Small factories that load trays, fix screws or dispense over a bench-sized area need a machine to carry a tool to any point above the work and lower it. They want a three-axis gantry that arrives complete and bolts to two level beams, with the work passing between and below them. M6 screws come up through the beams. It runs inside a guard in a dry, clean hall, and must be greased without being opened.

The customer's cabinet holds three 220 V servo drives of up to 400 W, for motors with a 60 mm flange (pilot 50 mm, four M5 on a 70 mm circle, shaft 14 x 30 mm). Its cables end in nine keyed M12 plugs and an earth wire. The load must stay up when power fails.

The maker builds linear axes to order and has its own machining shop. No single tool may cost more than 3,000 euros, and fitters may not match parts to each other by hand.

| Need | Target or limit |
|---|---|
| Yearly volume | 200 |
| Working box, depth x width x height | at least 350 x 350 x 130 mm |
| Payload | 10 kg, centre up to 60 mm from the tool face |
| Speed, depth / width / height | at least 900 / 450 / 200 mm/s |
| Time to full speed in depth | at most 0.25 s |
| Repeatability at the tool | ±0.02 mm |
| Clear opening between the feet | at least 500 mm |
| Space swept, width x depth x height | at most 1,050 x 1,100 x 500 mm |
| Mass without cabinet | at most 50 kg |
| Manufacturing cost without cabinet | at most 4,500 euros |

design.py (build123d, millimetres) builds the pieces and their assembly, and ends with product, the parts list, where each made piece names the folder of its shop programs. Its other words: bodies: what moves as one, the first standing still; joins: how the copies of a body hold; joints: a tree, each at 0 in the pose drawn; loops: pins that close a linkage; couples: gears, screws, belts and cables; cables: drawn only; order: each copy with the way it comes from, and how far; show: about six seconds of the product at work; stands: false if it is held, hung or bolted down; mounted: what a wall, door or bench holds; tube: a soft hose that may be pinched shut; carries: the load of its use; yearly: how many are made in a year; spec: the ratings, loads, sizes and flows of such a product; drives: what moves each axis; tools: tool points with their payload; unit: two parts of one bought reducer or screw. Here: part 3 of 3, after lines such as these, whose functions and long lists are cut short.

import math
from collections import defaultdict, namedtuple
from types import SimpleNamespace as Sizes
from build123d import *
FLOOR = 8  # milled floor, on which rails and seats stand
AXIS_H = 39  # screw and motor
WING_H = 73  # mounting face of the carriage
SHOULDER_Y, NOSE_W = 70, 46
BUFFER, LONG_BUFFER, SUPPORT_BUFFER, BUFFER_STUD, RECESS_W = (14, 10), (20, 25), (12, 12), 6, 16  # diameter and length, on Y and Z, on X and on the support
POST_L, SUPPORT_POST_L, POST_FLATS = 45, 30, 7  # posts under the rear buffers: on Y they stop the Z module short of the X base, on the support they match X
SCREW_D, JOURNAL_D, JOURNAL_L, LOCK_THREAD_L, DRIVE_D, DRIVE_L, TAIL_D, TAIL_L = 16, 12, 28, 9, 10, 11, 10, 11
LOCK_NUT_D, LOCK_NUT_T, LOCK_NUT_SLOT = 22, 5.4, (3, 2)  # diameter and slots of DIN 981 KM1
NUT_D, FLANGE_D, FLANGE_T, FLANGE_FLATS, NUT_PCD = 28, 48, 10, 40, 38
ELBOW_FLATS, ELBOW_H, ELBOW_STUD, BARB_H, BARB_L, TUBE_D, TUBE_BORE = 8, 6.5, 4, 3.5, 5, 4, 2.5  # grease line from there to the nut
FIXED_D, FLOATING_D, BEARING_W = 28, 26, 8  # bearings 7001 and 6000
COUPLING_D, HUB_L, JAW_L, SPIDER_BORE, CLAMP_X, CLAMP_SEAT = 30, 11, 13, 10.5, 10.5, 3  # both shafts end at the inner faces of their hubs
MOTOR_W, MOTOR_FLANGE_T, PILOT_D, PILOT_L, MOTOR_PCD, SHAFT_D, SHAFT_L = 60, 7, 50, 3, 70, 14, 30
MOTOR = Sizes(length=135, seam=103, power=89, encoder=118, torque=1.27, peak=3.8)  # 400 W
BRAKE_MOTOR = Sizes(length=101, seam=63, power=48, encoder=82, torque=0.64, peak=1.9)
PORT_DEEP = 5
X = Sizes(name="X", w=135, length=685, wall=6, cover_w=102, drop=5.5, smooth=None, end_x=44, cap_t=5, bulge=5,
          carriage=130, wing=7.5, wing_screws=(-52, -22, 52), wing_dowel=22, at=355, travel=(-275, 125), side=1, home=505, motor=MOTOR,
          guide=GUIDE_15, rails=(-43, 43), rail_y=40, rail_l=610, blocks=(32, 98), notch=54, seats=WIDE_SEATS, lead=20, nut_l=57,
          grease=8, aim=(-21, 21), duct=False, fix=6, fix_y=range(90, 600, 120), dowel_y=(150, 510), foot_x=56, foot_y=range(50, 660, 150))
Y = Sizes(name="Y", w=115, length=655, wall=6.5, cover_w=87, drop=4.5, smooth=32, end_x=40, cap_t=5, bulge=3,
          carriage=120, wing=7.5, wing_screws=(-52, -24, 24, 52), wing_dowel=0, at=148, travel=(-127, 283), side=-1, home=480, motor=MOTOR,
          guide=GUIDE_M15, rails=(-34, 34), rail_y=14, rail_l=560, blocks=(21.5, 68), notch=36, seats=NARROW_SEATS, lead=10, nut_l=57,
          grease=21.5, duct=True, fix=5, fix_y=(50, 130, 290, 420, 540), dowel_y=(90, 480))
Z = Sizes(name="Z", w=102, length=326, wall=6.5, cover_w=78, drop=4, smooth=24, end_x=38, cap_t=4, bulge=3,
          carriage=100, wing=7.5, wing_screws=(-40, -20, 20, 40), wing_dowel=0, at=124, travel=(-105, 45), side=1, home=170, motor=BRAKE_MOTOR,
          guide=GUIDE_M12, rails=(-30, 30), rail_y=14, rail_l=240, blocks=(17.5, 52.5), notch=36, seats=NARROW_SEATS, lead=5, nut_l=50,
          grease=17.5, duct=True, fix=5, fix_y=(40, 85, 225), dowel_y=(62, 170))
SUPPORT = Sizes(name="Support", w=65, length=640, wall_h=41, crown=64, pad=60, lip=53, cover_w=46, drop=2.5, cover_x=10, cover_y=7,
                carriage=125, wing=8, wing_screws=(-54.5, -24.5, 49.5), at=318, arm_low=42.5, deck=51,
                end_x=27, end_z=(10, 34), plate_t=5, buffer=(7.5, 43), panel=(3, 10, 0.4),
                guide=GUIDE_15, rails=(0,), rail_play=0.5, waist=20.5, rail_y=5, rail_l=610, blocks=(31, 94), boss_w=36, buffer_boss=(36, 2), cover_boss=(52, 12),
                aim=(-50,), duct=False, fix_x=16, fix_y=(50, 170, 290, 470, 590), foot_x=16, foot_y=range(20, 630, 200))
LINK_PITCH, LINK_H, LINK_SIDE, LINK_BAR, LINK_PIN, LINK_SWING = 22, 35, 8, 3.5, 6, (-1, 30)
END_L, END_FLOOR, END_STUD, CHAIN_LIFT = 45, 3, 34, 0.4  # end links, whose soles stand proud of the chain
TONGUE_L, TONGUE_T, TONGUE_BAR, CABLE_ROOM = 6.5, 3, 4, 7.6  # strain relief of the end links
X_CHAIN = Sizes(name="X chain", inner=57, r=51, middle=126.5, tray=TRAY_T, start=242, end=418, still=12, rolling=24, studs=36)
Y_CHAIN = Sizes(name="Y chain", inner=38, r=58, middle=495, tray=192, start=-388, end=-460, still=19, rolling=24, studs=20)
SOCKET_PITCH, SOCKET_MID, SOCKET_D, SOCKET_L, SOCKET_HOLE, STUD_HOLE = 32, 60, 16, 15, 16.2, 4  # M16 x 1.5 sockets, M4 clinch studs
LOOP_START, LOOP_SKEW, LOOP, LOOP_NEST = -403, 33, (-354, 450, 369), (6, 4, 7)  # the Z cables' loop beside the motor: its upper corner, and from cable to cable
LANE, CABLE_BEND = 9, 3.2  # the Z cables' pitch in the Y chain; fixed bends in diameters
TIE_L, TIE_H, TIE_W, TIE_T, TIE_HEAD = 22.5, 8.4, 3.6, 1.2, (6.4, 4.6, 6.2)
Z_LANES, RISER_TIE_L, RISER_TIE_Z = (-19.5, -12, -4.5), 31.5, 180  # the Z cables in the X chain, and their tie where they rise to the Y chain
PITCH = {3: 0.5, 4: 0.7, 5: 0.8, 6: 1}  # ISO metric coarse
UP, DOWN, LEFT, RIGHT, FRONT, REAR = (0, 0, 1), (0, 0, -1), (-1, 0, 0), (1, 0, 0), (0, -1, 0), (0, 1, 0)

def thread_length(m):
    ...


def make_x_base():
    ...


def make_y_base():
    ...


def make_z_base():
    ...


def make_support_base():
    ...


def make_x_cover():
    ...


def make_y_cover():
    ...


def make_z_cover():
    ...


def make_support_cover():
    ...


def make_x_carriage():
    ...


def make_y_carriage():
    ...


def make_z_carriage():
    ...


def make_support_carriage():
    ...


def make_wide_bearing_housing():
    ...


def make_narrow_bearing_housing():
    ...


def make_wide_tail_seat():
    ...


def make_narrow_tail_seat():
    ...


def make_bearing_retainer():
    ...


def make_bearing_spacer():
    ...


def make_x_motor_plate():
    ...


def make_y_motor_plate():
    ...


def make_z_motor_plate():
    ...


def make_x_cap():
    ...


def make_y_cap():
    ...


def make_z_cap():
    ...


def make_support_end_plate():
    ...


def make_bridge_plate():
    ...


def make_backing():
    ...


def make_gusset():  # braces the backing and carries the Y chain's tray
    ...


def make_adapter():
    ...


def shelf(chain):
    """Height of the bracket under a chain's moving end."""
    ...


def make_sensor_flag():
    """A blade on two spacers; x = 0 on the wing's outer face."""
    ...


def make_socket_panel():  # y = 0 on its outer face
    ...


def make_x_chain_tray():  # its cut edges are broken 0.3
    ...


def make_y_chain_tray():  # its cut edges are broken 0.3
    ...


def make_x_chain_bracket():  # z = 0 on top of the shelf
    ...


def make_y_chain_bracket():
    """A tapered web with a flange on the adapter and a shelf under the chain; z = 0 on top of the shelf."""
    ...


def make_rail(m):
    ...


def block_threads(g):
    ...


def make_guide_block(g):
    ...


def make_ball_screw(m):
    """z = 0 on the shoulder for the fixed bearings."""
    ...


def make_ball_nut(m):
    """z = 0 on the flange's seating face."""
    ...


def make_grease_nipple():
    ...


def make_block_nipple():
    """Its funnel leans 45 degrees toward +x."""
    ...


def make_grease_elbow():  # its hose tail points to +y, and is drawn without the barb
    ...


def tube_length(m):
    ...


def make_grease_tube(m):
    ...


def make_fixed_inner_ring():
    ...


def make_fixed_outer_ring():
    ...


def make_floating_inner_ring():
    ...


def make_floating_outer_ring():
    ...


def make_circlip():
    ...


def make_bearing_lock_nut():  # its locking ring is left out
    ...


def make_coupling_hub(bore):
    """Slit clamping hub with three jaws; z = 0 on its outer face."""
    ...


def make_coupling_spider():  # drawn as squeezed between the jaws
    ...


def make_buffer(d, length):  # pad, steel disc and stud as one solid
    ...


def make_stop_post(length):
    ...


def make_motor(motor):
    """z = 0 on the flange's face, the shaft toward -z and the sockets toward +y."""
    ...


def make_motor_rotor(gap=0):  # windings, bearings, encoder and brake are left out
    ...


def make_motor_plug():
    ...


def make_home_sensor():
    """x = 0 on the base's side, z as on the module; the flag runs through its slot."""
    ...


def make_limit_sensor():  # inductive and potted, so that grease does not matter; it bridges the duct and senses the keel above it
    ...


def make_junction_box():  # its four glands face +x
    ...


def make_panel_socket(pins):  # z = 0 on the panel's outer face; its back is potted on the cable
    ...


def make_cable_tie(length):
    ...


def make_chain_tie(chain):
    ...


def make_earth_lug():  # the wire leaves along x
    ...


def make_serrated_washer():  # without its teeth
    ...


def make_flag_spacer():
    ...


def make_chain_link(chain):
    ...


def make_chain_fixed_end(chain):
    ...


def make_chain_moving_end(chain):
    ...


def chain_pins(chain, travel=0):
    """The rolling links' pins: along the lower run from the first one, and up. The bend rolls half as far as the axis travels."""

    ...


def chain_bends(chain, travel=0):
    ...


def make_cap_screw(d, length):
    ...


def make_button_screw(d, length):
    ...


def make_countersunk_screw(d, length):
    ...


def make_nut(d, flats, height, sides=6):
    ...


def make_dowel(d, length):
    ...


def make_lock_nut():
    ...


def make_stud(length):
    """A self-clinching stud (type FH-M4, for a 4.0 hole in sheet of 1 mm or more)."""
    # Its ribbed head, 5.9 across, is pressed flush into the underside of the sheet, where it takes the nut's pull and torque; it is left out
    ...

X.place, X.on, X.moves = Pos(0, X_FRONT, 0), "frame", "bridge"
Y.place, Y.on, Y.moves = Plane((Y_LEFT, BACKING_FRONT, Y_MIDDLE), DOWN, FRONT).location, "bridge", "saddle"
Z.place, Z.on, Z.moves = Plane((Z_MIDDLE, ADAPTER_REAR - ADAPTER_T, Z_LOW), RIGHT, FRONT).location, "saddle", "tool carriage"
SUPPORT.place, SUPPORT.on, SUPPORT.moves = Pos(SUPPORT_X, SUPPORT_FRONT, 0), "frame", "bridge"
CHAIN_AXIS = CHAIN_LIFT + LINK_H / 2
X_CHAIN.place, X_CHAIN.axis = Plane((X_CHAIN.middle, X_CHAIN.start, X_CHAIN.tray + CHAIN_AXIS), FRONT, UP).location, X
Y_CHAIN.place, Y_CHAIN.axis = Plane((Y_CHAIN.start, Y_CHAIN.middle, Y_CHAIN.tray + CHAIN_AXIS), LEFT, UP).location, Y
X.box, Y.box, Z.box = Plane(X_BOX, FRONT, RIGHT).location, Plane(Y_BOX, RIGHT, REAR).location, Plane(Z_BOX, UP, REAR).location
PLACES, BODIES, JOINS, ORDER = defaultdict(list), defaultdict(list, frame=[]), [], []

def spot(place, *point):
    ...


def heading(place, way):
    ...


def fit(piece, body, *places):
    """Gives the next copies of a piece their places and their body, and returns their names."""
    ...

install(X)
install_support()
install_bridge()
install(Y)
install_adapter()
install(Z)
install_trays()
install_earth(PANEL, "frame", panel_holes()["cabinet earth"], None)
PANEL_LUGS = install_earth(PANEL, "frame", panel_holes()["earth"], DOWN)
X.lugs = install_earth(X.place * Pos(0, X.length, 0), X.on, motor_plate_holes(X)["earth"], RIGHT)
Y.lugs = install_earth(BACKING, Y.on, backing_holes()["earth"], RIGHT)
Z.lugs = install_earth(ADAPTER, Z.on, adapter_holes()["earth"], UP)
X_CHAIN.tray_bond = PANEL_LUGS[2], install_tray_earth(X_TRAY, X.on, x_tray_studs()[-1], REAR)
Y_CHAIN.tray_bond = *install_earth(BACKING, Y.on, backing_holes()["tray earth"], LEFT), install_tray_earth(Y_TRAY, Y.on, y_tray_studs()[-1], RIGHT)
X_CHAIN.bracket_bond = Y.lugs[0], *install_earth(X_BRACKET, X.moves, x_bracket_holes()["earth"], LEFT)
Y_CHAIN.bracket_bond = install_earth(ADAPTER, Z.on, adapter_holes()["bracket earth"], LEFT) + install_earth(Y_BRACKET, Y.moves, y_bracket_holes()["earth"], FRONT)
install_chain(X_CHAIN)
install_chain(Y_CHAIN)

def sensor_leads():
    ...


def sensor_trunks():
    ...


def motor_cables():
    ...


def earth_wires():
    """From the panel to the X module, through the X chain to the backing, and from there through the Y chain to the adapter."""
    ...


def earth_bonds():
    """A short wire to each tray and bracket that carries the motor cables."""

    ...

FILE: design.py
def tie_cables():
    """A tie at both ends of each chain, one between the chains, and one on each run of the loop beside the Z motor."""
    for chain in (X_CHAIN, Y_CHAIN):
        (x, z), out = chain_pins(chain)[-1], END_L + TONGUE_L / 2
        for body, place in ((chain.axis.on, Pos(-chain.still * LINK_PITCH - out, 0, 0)), (chain.axis.moves, Pos(x - out, 0, z))):
            ORDER.append({"put": fit(f"{chain.name} tie", body, chain.place * place), "in_place": "tied"})
        JOINS.extend([f"{chain.name} tie-{k}", f"{chain.name} {end} end-1", "tie"] for k, end in ((1, "fixed"), (2, "moving")))
    low = shelf(Y_CHAIN) + CHAIN_AXIS
    start, corner = Vector(LOOP_START, Y_CHAIN.middle, low), Vector(*LOOP[:2], low)
    for tie in (Plane((start + corner) / 2, (corner - start).cross(Vector(DOWN)), corner - start), Plane(LOOP, UP, Vector(RIGHT).rotate(Axis.Z, LOOP_SKEW)).offset(-27)):
        ORDER.append({"put": fit("Cable tie", "saddle", tie.location), "in_place": "tied"})
    riser = Plane((X_CHAIN.middle + Z_LANES[1], Y_CHAIN.middle, RISER_TIE_Z), (Z_LANES[0] - Z_LANES[1], LANE, 0), UP)
    ORDER.append({"put": fit("Riser tie", "bridge", riser.location), "in_place": "tied"})


tie_cables()

# ---------------------------------------------------------------- motion
MOTOR_RPM, EFFICIENCY = 3000, 0.9
AXES, CHAINS = (X, Y, Z), (X_CHAIN, Y_CHAIN)


def thrust(m, torque):
    return int(2000 * math.pi * torque * EFFICIENCY / m.lead)


def chain_joints(chain):
    joints = []
    for k, bend in enumerate(chain_bends(chain)):
        (on, _), (moves, place) = chain.links[chain.still + k - 1:chain.still + k + 1]
        joints.append({"name": f"{chain.name} pin {k + 1}", "type": "hinge", "on": on, "moves": moves, "at": spot(place, 0, 0, 0), "axis": heading(place, FRONT),
                       "range": [round(end - bend, 2) for end in LINK_SWING], "limp": True})
    return joints


def chain_pose(chain, travel):
    """Each pin's turn at that travel."""
    turns = [b - a for a, b in zip(chain_bends(chain), chain_bends(chain, travel))]
    return {f"{chain.name} pin {k + 1}": round(turn, 3) for k, turn in enumerate(turns) if k not in (0, chain.rolling - 4)}


def traverse(start, end, seconds):
    """X and Y move together, easing in and out, and the chains roll along half a link at a time."""
    count = math.ceil(max(abs(b - a) for a, b in zip(start, end)) / (LINK_PITCH / 2))
    clock = [math.acos(1 - 2 * k / count) / math.pi * seconds for k in range(count + 1)]
    steps = []
    for k in range(1, count + 1):
        x, y = (round(a + (b - a) * k / count, 3) for a, b in zip(start, end))
        steps.append({"move": {"X": x, "Y": y, **chain_pose(X_CHAIN, x), **chain_pose(Y_CHAIN, y)}, "seconds": round(clock[k] - clock[k - 1], 3), "steady": True})
    return steps


def pick_and_place():
    """From the rear left corner of the work space to the front right one, so that every axis runs its whole range."""
    pick, place = (X.travel[1], Y.travel[0]), (X.travel[0], Y.travel[1])
    down, up = ({"move": {"Z": z}, "seconds": 0.95} for z in Z.travel)
    return [*traverse((0, 0), pick, 0.5), down, up, *traverse(pick, place, 1.3), down, {"move": {"Z": 0}, "seconds": 0.7}, *traverse(place, (0, 0), 0.9)]


def copies(piece, shape):
    return [place * shape for place in PLACES[piece]]


if __name__ == "__main__":
    assembly = Compound(children=[
        *copies("X base", make_x_base()),  # X base
        *copies("Y base", make_y_base()),  # Y base
        *copies("Z base", make_z_base()),  # Z base
        *copies("Support base", make_support_base()),  # Support base
        *copies("X cover", make_x_cover()),  # X cover
        *copies("Y cover", make_y_cover()),  # Y cover
        *copies("Z cover", make_z_cover()),  # Z cover
        *copies("Support cover", make_support_cover()),  # Support cover
        *copies("X carriage", make_x_carriage()),  # X carriage
        *copies("Y carriage", make_y_carriage()),  # Y carriage
        *copies("Z carriage", make_z_carriage()),  # Z carriage
        *copies("Support carriage", make_support_carriage()),  # Support carriage
        *copies("Wide bearing housing", make_wide_bearing_housing()),  # Wide bearing housing
        *copies("Narrow bearing housing", make_narrow_bearing_housing()),  # Narrow bearing housing
        *copies("Wide tail seat", make_wide_tail_seat()),  # Wide tail seat
        *copies("Narrow tail seat", make_narrow_tail_seat()),  # Narrow tail seat
        *copies("Bearing retainer", make_bearing_retainer()),  # Bearing retainer
        *copies("Bearing spacer", make_bearing_spacer()),  # Bearing spacer
        *copies("X motor plate", make_x_motor_plate()),  # X motor plate
        *copies("Y motor plate", make_y_motor_plate()),  # Y motor plate
        *copies("Z motor plate", make_z_motor_plate()),  # Z motor plate
        *copies("X cap", make_x_cap()),  # X cap
        *copies("Y cap", make_y_cap()),  # Y cap
        *copies("Z cap", make_z_cap()),  # Z cap
        *copies("Support end plate", make_support_end_plate()),  # Support end plate
        *copies("Bridge plate", make_bridge_plate()),  # Bridge plate
        *copies("Backing", make_backing()),  # Backing
        *copies("Gusset", make_gusset()),  # Gusset
        *copies("Adapter", make_adapter()),  # Adapter
        *copies("Sensor flag", make_sensor_flag()),  # Sensor flag
        *copies("X chain tray", make_x_chain_tray()),  # X chain tray
        *copies("Socket panel", make_socket_panel()),  # Socket panel
        *copies("Y chain tray", make_y_chain_tray()),  # Y chain tray
        *copies("X chain bracket", make_x_chain_bracket()),  # X chain bracket
        *copies("Y chain bracket", make_y_chain_bracket()),  # Y chain bracket
        *copies("X rail", make_rail(X)),  # X rail
        *copies("X guide block", make_guide_block(X.guide)),  # X guide block
        *copies("Y rail", make_rail(Y)),  # Y rail
        *copies("Y guide block", make_guide_block(Y.guide)),  # Y guide block
        *copies("Z rail", make_rail(Z)),  # Z rail
        *copies("Z guide block", make_guide_block(Z.guide)),  # Z guide block
        *copies("Support rail", make_rail(SUPPORT)),  # Support rail
        *copies("Support guide block", make_guide_block(SUPPORT.guide)),  # Support guide block
        *copies("X ball screw", make_ball_screw(X)),  # X ball screw
        *copies("X ball nut", make_ball_nut(X)),  # X ball nut
        *copies("Y ball screw", make_ball_screw(Y)),  # Y ball screw
        *copies("Y ball nut", make_ball_nut(Y)),  # Y ball nut
        *copies("Z ball screw", make_ball_screw(Z)),  # Z ball screw
        *copies("Z ball nut", make_ball_nut(Z)),  # Z ball nut
        *copies("Fixed bearing outer ring", make_fixed_outer_ring()),  # Fixed bearing outer ring
        *copies("Fixed bearing inner ring", make_fixed_inner_ring()),  # Fixed bearing inner ring
        *copies("Floating bearing outer ring", make_floating_outer_ring()),  # Floating bearing outer ring
        *copies("Floating bearing inner ring", make_floating_inner_ring()),  # Floating bearing inner ring
        *copies("Grease nipple", make_grease_nipple()),  # Grease nipple
        *copies("Block nipple", make_block_nipple()),  # Block nipple
        *copies("Grease elbow", make_grease_elbow()),  # Grease elbow
        *copies("X grease tube", make_grease_tube(X)),  # X grease tube
        *copies("Y grease tube", make_grease_tube(Y)),  # Y grease tube
        *copies("Z grease tube", make_grease_tube(Z)),  # Z grease tube
        *copies("Circlip", make_circlip()),  # Circlip
        *copies("Bearing lock nut", make_bearing_lock_nut()),  # Bearing lock nut
        *copies("Coupling spider", make_coupling_spider()),  # Coupling spider
        *copies("Screw hub", make_coupling_hub(DRIVE_D)),  # Screw hub
        *copies("Motor hub", make_coupling_hub(SHAFT_D)),  # Motor hub
        *copies("Buffer", make_buffer(*BUFFER)),  # Buffer
        *copies("Long buffer", make_buffer(*LONG_BUFFER)),  # Long buffer
        *copies("Support buffer", make_buffer(*SUPPORT_BUFFER)),  # Support buffer
        *copies("Stop post", make_stop_post(POST_L)),  # Stop post
        *copies("Support post", make_stop_post(SUPPORT_POST_L)),  # Support post
        *copies("Motor", make_motor(MOTOR)),  # Motor
        *copies("Motor rotor", make_motor_rotor()),  # Motor rotor
        *copies("Brake motor", make_motor(BRAKE_MOTOR)),  # Brake motor
        *copies("Brake motor rotor", make_motor_rotor()),  # Brake motor rotor
        *copies("Power plug", make_motor_plug()),  # Power plug
        *copies("Encoder plug", make_motor_plug()),  # Encoder plug
        *copies("Brake power plug", make_motor_plug()),  # Brake power plug
        *copies("Power socket", make_panel_socket(4)),  # Power socket
        *copies("Brake power socket", make_panel_socket(6)),  # Brake power socket
        *copies("Encoder socket", make_panel_socket(8)),  # Encoder socket
        *copies("Sensor socket", make_panel_socket(5)),  # Sensor socket
        *copies("Socket nut", make_nut(SOCKET_D, 19, 2.8)),  # Socket nut
        *copies("Home sensor", make_home_sensor()),  # Home sensor
        *copies("Limit sensor", make_limit_sensor()),  # Limit sensor
        *copies("Slotted limit sensor", make_home_sensor()),  # Slotted limit sensor
        *copies("Junction box", make_junction_box()),  # Junction box
        *copies("Cable tie", make_cable_tie(TIE_L)),  # Cable tie
        *copies("Riser tie", make_cable_tie(RISER_TIE_L)),  # Riser tie
        *copies("X chain tie", make_chain_tie(X_CHAIN)),  # X chain tie
        *copies("Y chain tie", make_chain_tie(Y_CHAIN)),  # Y chain tie
        *copies("Earth lug", make_earth_lug()),  # Earth lug
        *copies("Serrated washer", make_serrated_washer()),  # Serrated washer
        *copies("Flag spacer", make_flag_spacer()),  # Flag spacer
        *copies("X chain link", make_chain_link(X_CHAIN)),  # X chain link
        *copies("X chain fixed end", make_chain_fixed_end(X_CHAIN)),  # X chain fixed end
        *copies("X chain moving end", make_chain_moving_end(X_CHAIN)),  # X chain moving end
        *copies("Y chain link", make_chain_link(Y_CHAIN)),  # Y chain link
        *copies("Y chain fixed end", make_chain_fixed_end(Y_CHAIN)),  # Y chain fixed end
        *copies("Y chain moving end", make_chain_moving_end(Y_CHAIN)),  # Y chain moving end
        *copies("Cap screw M3x10", make_cap_screw(3, 10)),  # Cap screw M3x10
        *copies("Cap screw M3x12", make_cap_screw(3, 12)),  # Cap screw M3x12
        *copies("Cap screw M3x16", make_cap_screw(3, 16)),  # Cap screw M3x16

        *copies("Cap screw M3x20", make_cap_screw(3, 20)),  # Cap screw M3x20
        *copies("Cap screw M4x6", make_cap_screw(4, 6)),  # Cap screw M4x6
        *copies("Cap screw M4x10", make_cap_screw(4, 10)),  # Cap screw M4x10
        *copies("Cap screw M4x16", make_cap_screw(4, 16)),  # Cap screw M4x16
        *copies("Cap screw M4x20", make_cap_screw(4, 20)),  # Cap screw M4x20
        *copies("Cap screw M5x12", make_cap_screw(5, 12)),  # Cap screw M5x12
        *copies("Cap screw M5x16", make_cap_screw(5, 16)),  # Cap screw M5x16
        *copies("Cap screw M5x20", make_cap_screw(5, 20)),  # Cap screw M5x20
        *copies("Cap screw M6x20", make_cap_screw(6, 20)),  # Cap screw M6x20
        *copies("Black cap screw M5x16", make_cap_screw(5, 16)),  # Black cap screw M5x16
        *copies("Button screw M3x6", make_button_screw(3, 6)),  # Button screw M3x6
        *copies("Button screw M3x10", make_button_screw(3, 10)),  # Button screw M3x10
        *copies("Button screw M3x16", make_button_screw(3, 16)),  # Button screw M3x16
        *copies("Button screw M3x20", make_button_screw(3, 20)),  # Button screw M3x20
        *copies("Button screw M4x8", make_button_screw(4, 8)),  # Button screw M4x8
        *copies("Button screw M4x12", make_button_screw(4, 12)),  # Button screw M4x12
        *copies("Button screw M5x20", make_button_screw(5, 20)),  # Button screw M5x20
        *copies("Countersunk screw M4x12", make_countersunk_screw(4, 12)),  # Countersunk screw M4x12
        *copies("Dowel 4x12", make_dowel(4, 12)),  # Dowel 4x12
        *copies("Dowel 5x16", make_dowel(5, 16)),  # Dowel 5x16
        *copies("Stud M4x12", make_stud(12)),  # Stud M4x12
        *copies("Stud M4x15", make_stud(15)),  # Stud M4x15
        *copies("Lock nut M4", make_lock_nut()),  # Lock nut M4
        *copies("Square nut M3", make_nut(3, 5.5, 1.8, 4)),  # Square nut M3
    ])


# ---------------------------------------------------------------- product
SILVER, DARK, BLACK_POWDER = "anodised aluminium", "#3a3a3a anodised aluminium", "#262626 paint"


def made(material, finish, *names):
    return {name: {"folder": name.lower().replace(" ", "_"), "material": material, "finish": finish} for name in names}


def thread(male, d, pitch, start, end):
    return {"male": male, "d": d, "pitch": pitch, "from": list(start), "to": list(end)}


def bought(name, material, finish, grams, *threads):
    return {"bought": name, "material": material, "finish": finish, "grams": grams, **({"threads": list(threads)} if threads else {})}


def guide_pieces(m, rail_grams_a_mm, block_grams, kilonewtons):
    g = m.guide
    name = f"profile rail and carriage {g.name}, standard, {m.rail_l} long, {kilonewtons} kN"
    threads = [thread(False, g.screw, PITCH[g.screw], (x, y, z), (x, y, z - g.deep)) for x, y, z in block_threads(g)]
    if g.port:
        threads.append(thread(False, 4, PITCH[4], (0, g.block_l / 2, g.port), (0, g.block_l / 2 - PORT_DEEP, g.port)))
    return {f"{m.name} rail": bought(name, "bearing steel", "ground steel", round(rail_grams_a_mm * m.rail_l)),
            f"{m.name} guide block": bought(name, "bearing steel", "ground steel", block_grams, *threads)}


def screw_pieces(m, nut_grams, kilonewtons):
    length = thread_length(m)
    name = f"ball screw and nut 16 x {m.lead}, thread {length} long, {kilonewtons} kN, ends machined to drawing"
    if m is not Z:  # on Z the weight keeps the nut's play closed
        name += ", no axial play: oversize balls, preload 2%"
    return {f"{m.name} ball screw": bought(name, "bearing steel", "bright steel", round(1.45 * length + 47), thread(True, SCREW_D, m.lead, (0, 0, 0), (0, 0, length)),
                                           thread(True, JOURNAL_D, 1, (0, 0, -JOURNAL_L), (0, 0, LOCK_THREAD_L - JOURNAL_L))),
            f"{m.name} ball nut": bought(name, "bearing steel", "grey steel", nut_grams, thread(False, SCREW_D, m.lead, (0, 0, -FLANGE_T), (0, 0, m.nut_l - FLANGE_T)),
                                         thread(False, 6, 1, (0, FLANGE_FLATS / 2, -FLANGE_T / 2), (0, FLANGE_FLATS / 2 - 8, -FLANGE_T / 2)))}


def motor_pieces(piece, motor, name, grams):
    sockets = [thread(True, 12, 1, (0, MOTOR_W / 2 + 2, z), (0, MOTOR_W / 2 + 10, z)) for z in (motor.power, motor.encoder)]
    return {piece: bought(name, "aluminium", "#1e1e1e paint", grams, *sockets), f"{piece} rotor": bought(name, "steel", "bright steel", 300)}


def chain_pieces(chain, grams):
    name = f"cable chain 25 x {chain.inner}, pitch {LINK_PITCH}, with end links"
    return {f"{chain.name} {part}": bought(name, "PA6-GF30", "#1c1c1c plastic", round(grams * share)) for part, share in (("link", 1), ("fixed end", 1.8), ("moving end", 1.8))}


COUPLING = "clamping jaw coupling 30 x 35, bores 10 and 14, 7.5 N m"
CLAMP_THREAD = thread(False, 4, 0.7, (-CLAMP_X, 0.6, HUB_L / 2), (-CLAMP_X, 10, HUB_L / 2))
FIXED_BEARING = "angular contact ball bearing 7001, 12 x 28 x 8, sealed, for pairing"
BUFFER_THREAD = thread(True, 4, 0.7, (0, 0, 0), (0, 0, -BUFFER_STUD))
PLUG_THREAD = thread(False, 12, 1, (0, 0, 0), (0, 0, 8.5))
SOCKET_THREAD = thread(True, SOCKET_D, 1.5, (0, 0, 0), (0, 0, -SOCKET_L))
# Socket screws are alloy steel, class 12.9 (button and countersunk heads 10.9). All but the covers', caps' and earth screws get medium thread lock.
STANDARDS = {"Cap screw": "ISO4762", "Button screw": "ISO7380", "Countersunk screw": "ISO10642", "Dowel": "ISO2338", "Stud": "STUD", "Lock nut": "ISO10511"}

product = {
    "name": "Three-axis ball screw gantry robot",
    "yearly": 200,
    "pieces": {
        **made("aluminium 6063-T6", DARK, "X base", "X cover", "Support base", "Support cover"),
        **made("aluminium 6063-T6", SILVER, "Y base", "Y cover", "Z base", "Z cover", "X carriage", "Y carriage", "Z carriage", "Support carriage", "Backing"),
        **made("aluminium 6061-T6", SILVER, "Wide bearing housing", "Narrow bearing housing", "Wide tail seat", "Narrow tail seat", "Z motor plate",
               "Support end plate", "Bridge plate", "Gusset", "Adapter"),
        **made("aluminium 6061-T6", "#77787a anodised aluminium", "X motor plate", "Y motor plate"),
        **made("PA12", "#85868a plastic", "X cap"),
        **made("PA12", "#606064 plastic", "Y cap", "Z cap"),
        **made("structural steel S355", "blackened steel", "Bearing retainer"),
        **made("steel C45", "blackened steel", "Bearing spacer"),
        **made("mild steel S235", "zinc steel", "Sensor flag"),
        **made("steel DC01", BLACK_POWDER, "X chain tray", "Y chain tray"),
        **made("mild steel S235", BLACK_POWDER, "X chain bracket", "Y chain bracket", "Socket panel"),
        **guide_pieces(X, 1.45, 180, 11.4), **guide_pieces(SUPPORT, 1.45, 180, 11.4), **guide_pieces(Y, 1.06, 59, 4.61), **guide_pieces(Z, 0.65, 34, 2.84),
        **screw_pieces(X, 241, 7.1), **screw_pieces(Y, 241, 10.8), **screw_pieces(Z, 220, 13.5),
        **motor_pieces("Motor", MOTOR, "AC servo motor 60 mm, 220 V 400 W 2.8 A, 1.27 N m, 3000 rpm, with 17-bit encoder", 1200),
        **motor_pieces("Brake motor", BRAKE_MOTOR, "AC servo motor 60 mm, 220 V 200 W 1.6 A, 0.64 N m, 3000 rpm, with 17-bit encoder and 24 V spring brake 1.3 N m", 900),
        **chain_pieces(X_CHAIN, 22), **chain_pieces(Y_CHAIN, 19),
        "Fixed bearing outer ring": bought(FIXED_BEARING, "bearing steel", "ground steel", 16),
        "Fixed bearing inner ring": bought(FIXED_BEARING, "bearing steel", "ground steel", 7),
        "Floating bearing outer ring": {"bought": "BEARING 6000"},
        "Floating bearing inner ring": {"bought": "BEARING 6000"},
        "Circlip": bought("shaft circlip DIN 471 10 x 1, groove 9.6 x 1.1", "spring steel", "blackened spring steel", 0.4),
        "Bearing lock nut": bought("self-locking slotted bearing nut M12x1, 22 x 5.4, slots as DIN 981 KM1", "steel", "blackened steel", 10, thread(False, JOURNAL_D, 1, (0, 0, 0), (0, 0, LOCK_NUT_T))),
        "Screw hub": bought(COUPLING, "aluminium", "aluminium", 21, CLAMP_THREAD),
        "Motor hub": bought(COUPLING, "aluminium", "aluminium", 19, CLAMP_THREAD),
        "Coupling spider": bought(COUPLING, "TPU", "#d8401e plastic", 4),
        "Grease nipple": bought("funnel grease nipple DIN 3405 A, M6", "brass", "brass", 2, thread(True, 6, 1, (0, 0, 0), (0, 0, -6))),
        "Block nipple": bought("funnel grease nipple M4, 45 degrees, for guide blocks", "brass", "brass", 2, thread(True, 4, 0.7, (0, 0, 0), (0, 0, 1 - PORT_DEEP))),
        "Grease elbow": bought("miniature barbed elbow M6 for hose 4 x 2.5", "brass", "nickel", 4, thread(True, 6, 1, (0, 0, 0), (0, 0, -ELBOW_STUD))),
        **{f"{m.name} grease tube": {**bought(f"grease hose 4 x 2.5, {tube_length(m):g} long", "TPU", "white plastic", 0.5), "tube": TUBE_D} for m in AXES},
        **{piece: bought(f"polyurethane stop buffer {d} x {length}, 90 Shore A, with steel stud M4", "polyurethane", "black rubber", grams, BUFFER_THREAD)
           for piece, (d, length), grams in (("Buffer", BUFFER, 3.5), ("Long buffer", LONG_BUFFER, 12), ("Support buffer", SUPPORT_BUFFER, 3))},
        **{piece: bought(f"hexagon pillar M4 x {length}, male and female, 7 across flats", "steel", "zinc steel", grams, BUFFER_THREAD, thread(False, 4, 0.7, (0, 0, length), (0, 0, length - BUFFER_STUD - 2)))
           for piece, length, grams in (("Stop post", POST_L, 15), ("Support post", SUPPORT_POST_L, 10))},
        **{piece: bought("slotted photoelectric sensor, 5 mm slot, 24 V 15 mA, with lead", "PBT", "black plastic", 4) for piece in ("Home sensor", "Slotted limit sensor")},
        "Limit sensor": bought("inductive proximity sensor for all metals, 2 mm range, normally closed, IP67, oil-proof, 24 V 15 mA, with lead", "PBT", "black plastic", 3),
        "Junction box": bought("sensor junction box, 3 inputs, 24 V 2 A", "PA6", "black plastic", 25),
        "Power plug": bought("keyed circular power plug M12 S, 4 pins, 630 V 12 A", "PA6", "black plastic", 12, PLUG_THREAD),
        "Brake power plug": bought("keyed circular power plug M12 M, 6 pins, 630 V 8 A", "PA6", "black plastic", 12, PLUG_THREAD),
        "Encoder plug": bought("keyed circular plug M12 A, 8 pins, shielded, 30 V 2 A", "PA6", "black plastic", 10, PLUG_THREAD),
        "Power socket": bought("keyed circular power panel socket M12 S, 4 pins, 630 V 12 A", "brass", "nickel", 22, SOCKET_THREAD),
        "Brake power socket": bought("keyed circular power panel socket M12 M, 6 pins, 630 V 8 A", "brass", "nickel", 22, SOCKET_THREAD),
        "Sensor socket": bought("keyed circular panel socket M12 A, 5 pins, 60 V 4 A", "brass", "nickel", 20, SOCKET_THREAD),
        "Encoder socket": bought("keyed circular panel socket M12 A, 8 pins, 30 V 2 A", "brass", "nickel", 20, SOCKET_THREAD),
        "Socket nut": bought("hex lock nut M16x1.5, 19 across flats, 2.8 high", "brass", "nickel", 3.1, thread(False, SOCKET_D, 1.5, (0, 0, 0), (0, 0, 2.8))),
        "Square nut M3": bought("square nut DIN 562 M3", "mild steel", "zinc steel", 0.3, thread(False, 3, 0.5, (0, 0, 0), (0, 0, 1.8))),
        "Black cap screw M5x16": {"bought": "ISO4762 M5x16", "finish": "blackened steel"},
        "Cable tie": bought("nylon cable tie 3.6 x 140, closed round a flat bundle", "PA6", "white plastic", 0.4),
        "Riser tie": bought("nylon cable tie 3.6 x 140, closed round a flat bundle", "PA6", "white plastic", 0.4),
        "X chain tie": bought("nylon cable tie 3.6 x 200, closed round a flat bundle", "PA6", "black plastic", 0.7),
        "Y chain tie": bought("nylon cable tie 3.6 x 140, closed round a flat bundle", "PA6", "black plastic", 0.5),
        "Earth lug": bought("bare crimp ring terminal M4, 1.5-2.5 mm2", "copper", "tin", 0.74),
        "Serrated washer": bought("serrated lock washer DIN 6798 A M4, 4.3 x 8 x 0.5", "spring steel", "zinc steel", 0.14),
        "Flag spacer": bought("aluminium round spacer M3 x 8, plain, outside 6", "aluminium", "plain aluminium", 0.44),
        **{piece: {"bought": piece.replace(kind, standard), "finish": "zinc steel"} for piece in PLACES for kind, standard in STANDARDS.items() if piece.startswith(kind)},
    },
    "bodies": dict(BODIES),
    "joins": JOINS,
    "joints": [
        *[{"name": m.name, "type": "slide", "on": m.on, "moves": m.moves, "at": spot(m.place, m.rails[1], m.at + m.blocks[0], FLOOR + m.guide.h),
           "axis": heading(m.place, REAR), "range": list(m.travel)} for m in AXES],
        *[{"name": f"{m.name} screw", "type": "hinge", "on": m.on, "moves": f"{m.name} screw", "at": spot(m.place, 0, m.length - SHOULDER_Y + BEARING_W, AXIS_H),
           "axis": heading(m.place, REAR)} for m in AXES],
        *chain_joints(X_CHAIN), *chain_joints(Y_CHAIN),
    ],
    "couples": [{"follows": f"{m.name} screw", "drive": m.name, "ratio": -360 / m.lead, "between": [f"{m.name} ball screw-1", f"{m.name} ball nut-1"], "unit": True} for m in AXES],
    "loops": [{"between": [chain.links[-1][0], chain.axis.moves], "at": spot(chain.links[-1][1], LINK_PITCH, 0, 0), "axis": heading(chain.place, FRONT)} for chain in CHAINS],
    "drives": [{"joint": m.name, "by": m.by, "rated": thrust(m, m.motor.torque), "peak": thrust(m, m.motor.peak), "speed": MOTOR_RPM * m.lead // 60, "brake": m is Z} for m in AXES],
    "tools": [{"on": "Z carriage-1", "at": spot(Z.place, 0, Z.at + Z.carriage / 2, WING_H), "payload_kg": 10}],
    # The cabinet (230 V, 2 kVA) is left out; its cables plug into the nine sockets of the panel behind the X tray.
    # Motor rails: three servo drives of 220 V; X and Y 2.8 A, Z 1.6 A, three times that at peak. A cable 4 x 0.75 mm2 (U, V, W, earth) reaches each motor's power plug.
    # The drives are fed through a 10 A breaker and a filter, and each trips on its motor's overload.
    # Brake rail: 24 V, 0.3 A from a supply of its own, switched by the Z drive's brake output, on two more cores of the Z power cable.
    # Encoder rails: 5 V, 0.2 A from each drive, through a shielded cable to each motor's encoder plug.
    # Sensor rail: 24 V, 0.15 A. Each axis has a home and two limit sensors, whose leads meet in its junction box; a trunk takes them to the cabinet.
    # Earth: the cabinet's wire goes under the panel's outer screw. Black-sheathed green and yellow wires lead on to the X motor plate, the backing and the adapter.
    # Four short wires bond the chains' trays and brackets to these. The bases take their earth through their screws, whose threads and seats are masked from the anodising.
    # A limit sensor goes to its drive's overtravel input, which brakes with peak torque. The cabinet's two-channel stop button and guard switch brake all three
    # drives likewise, and after 0.2 s open their contactor and the brake rail, so that the Z brake closes (stop category 1). Without mains each drive shorts its motor as a brake.
    # The wings and the Z module can pinch a hand, so the gantry runs only inside its user's guard.
    "cables": motor_cables() + sensor_trunks() + sensor_leads() + earth_wires() + earth_bonds(),
    "order": ORDER,
    "show": pick_and_place(),
    "carries": [{"on": ["Z carriage-1"], "newtons": 100}],
    "spec": {"grams": 42000},
    "stands": False,
    "mounted": ["X base-1", "Support base-1", "X chain tray-1", "Socket panel-1"],  # screwed to the user's frame with the user's screws
}
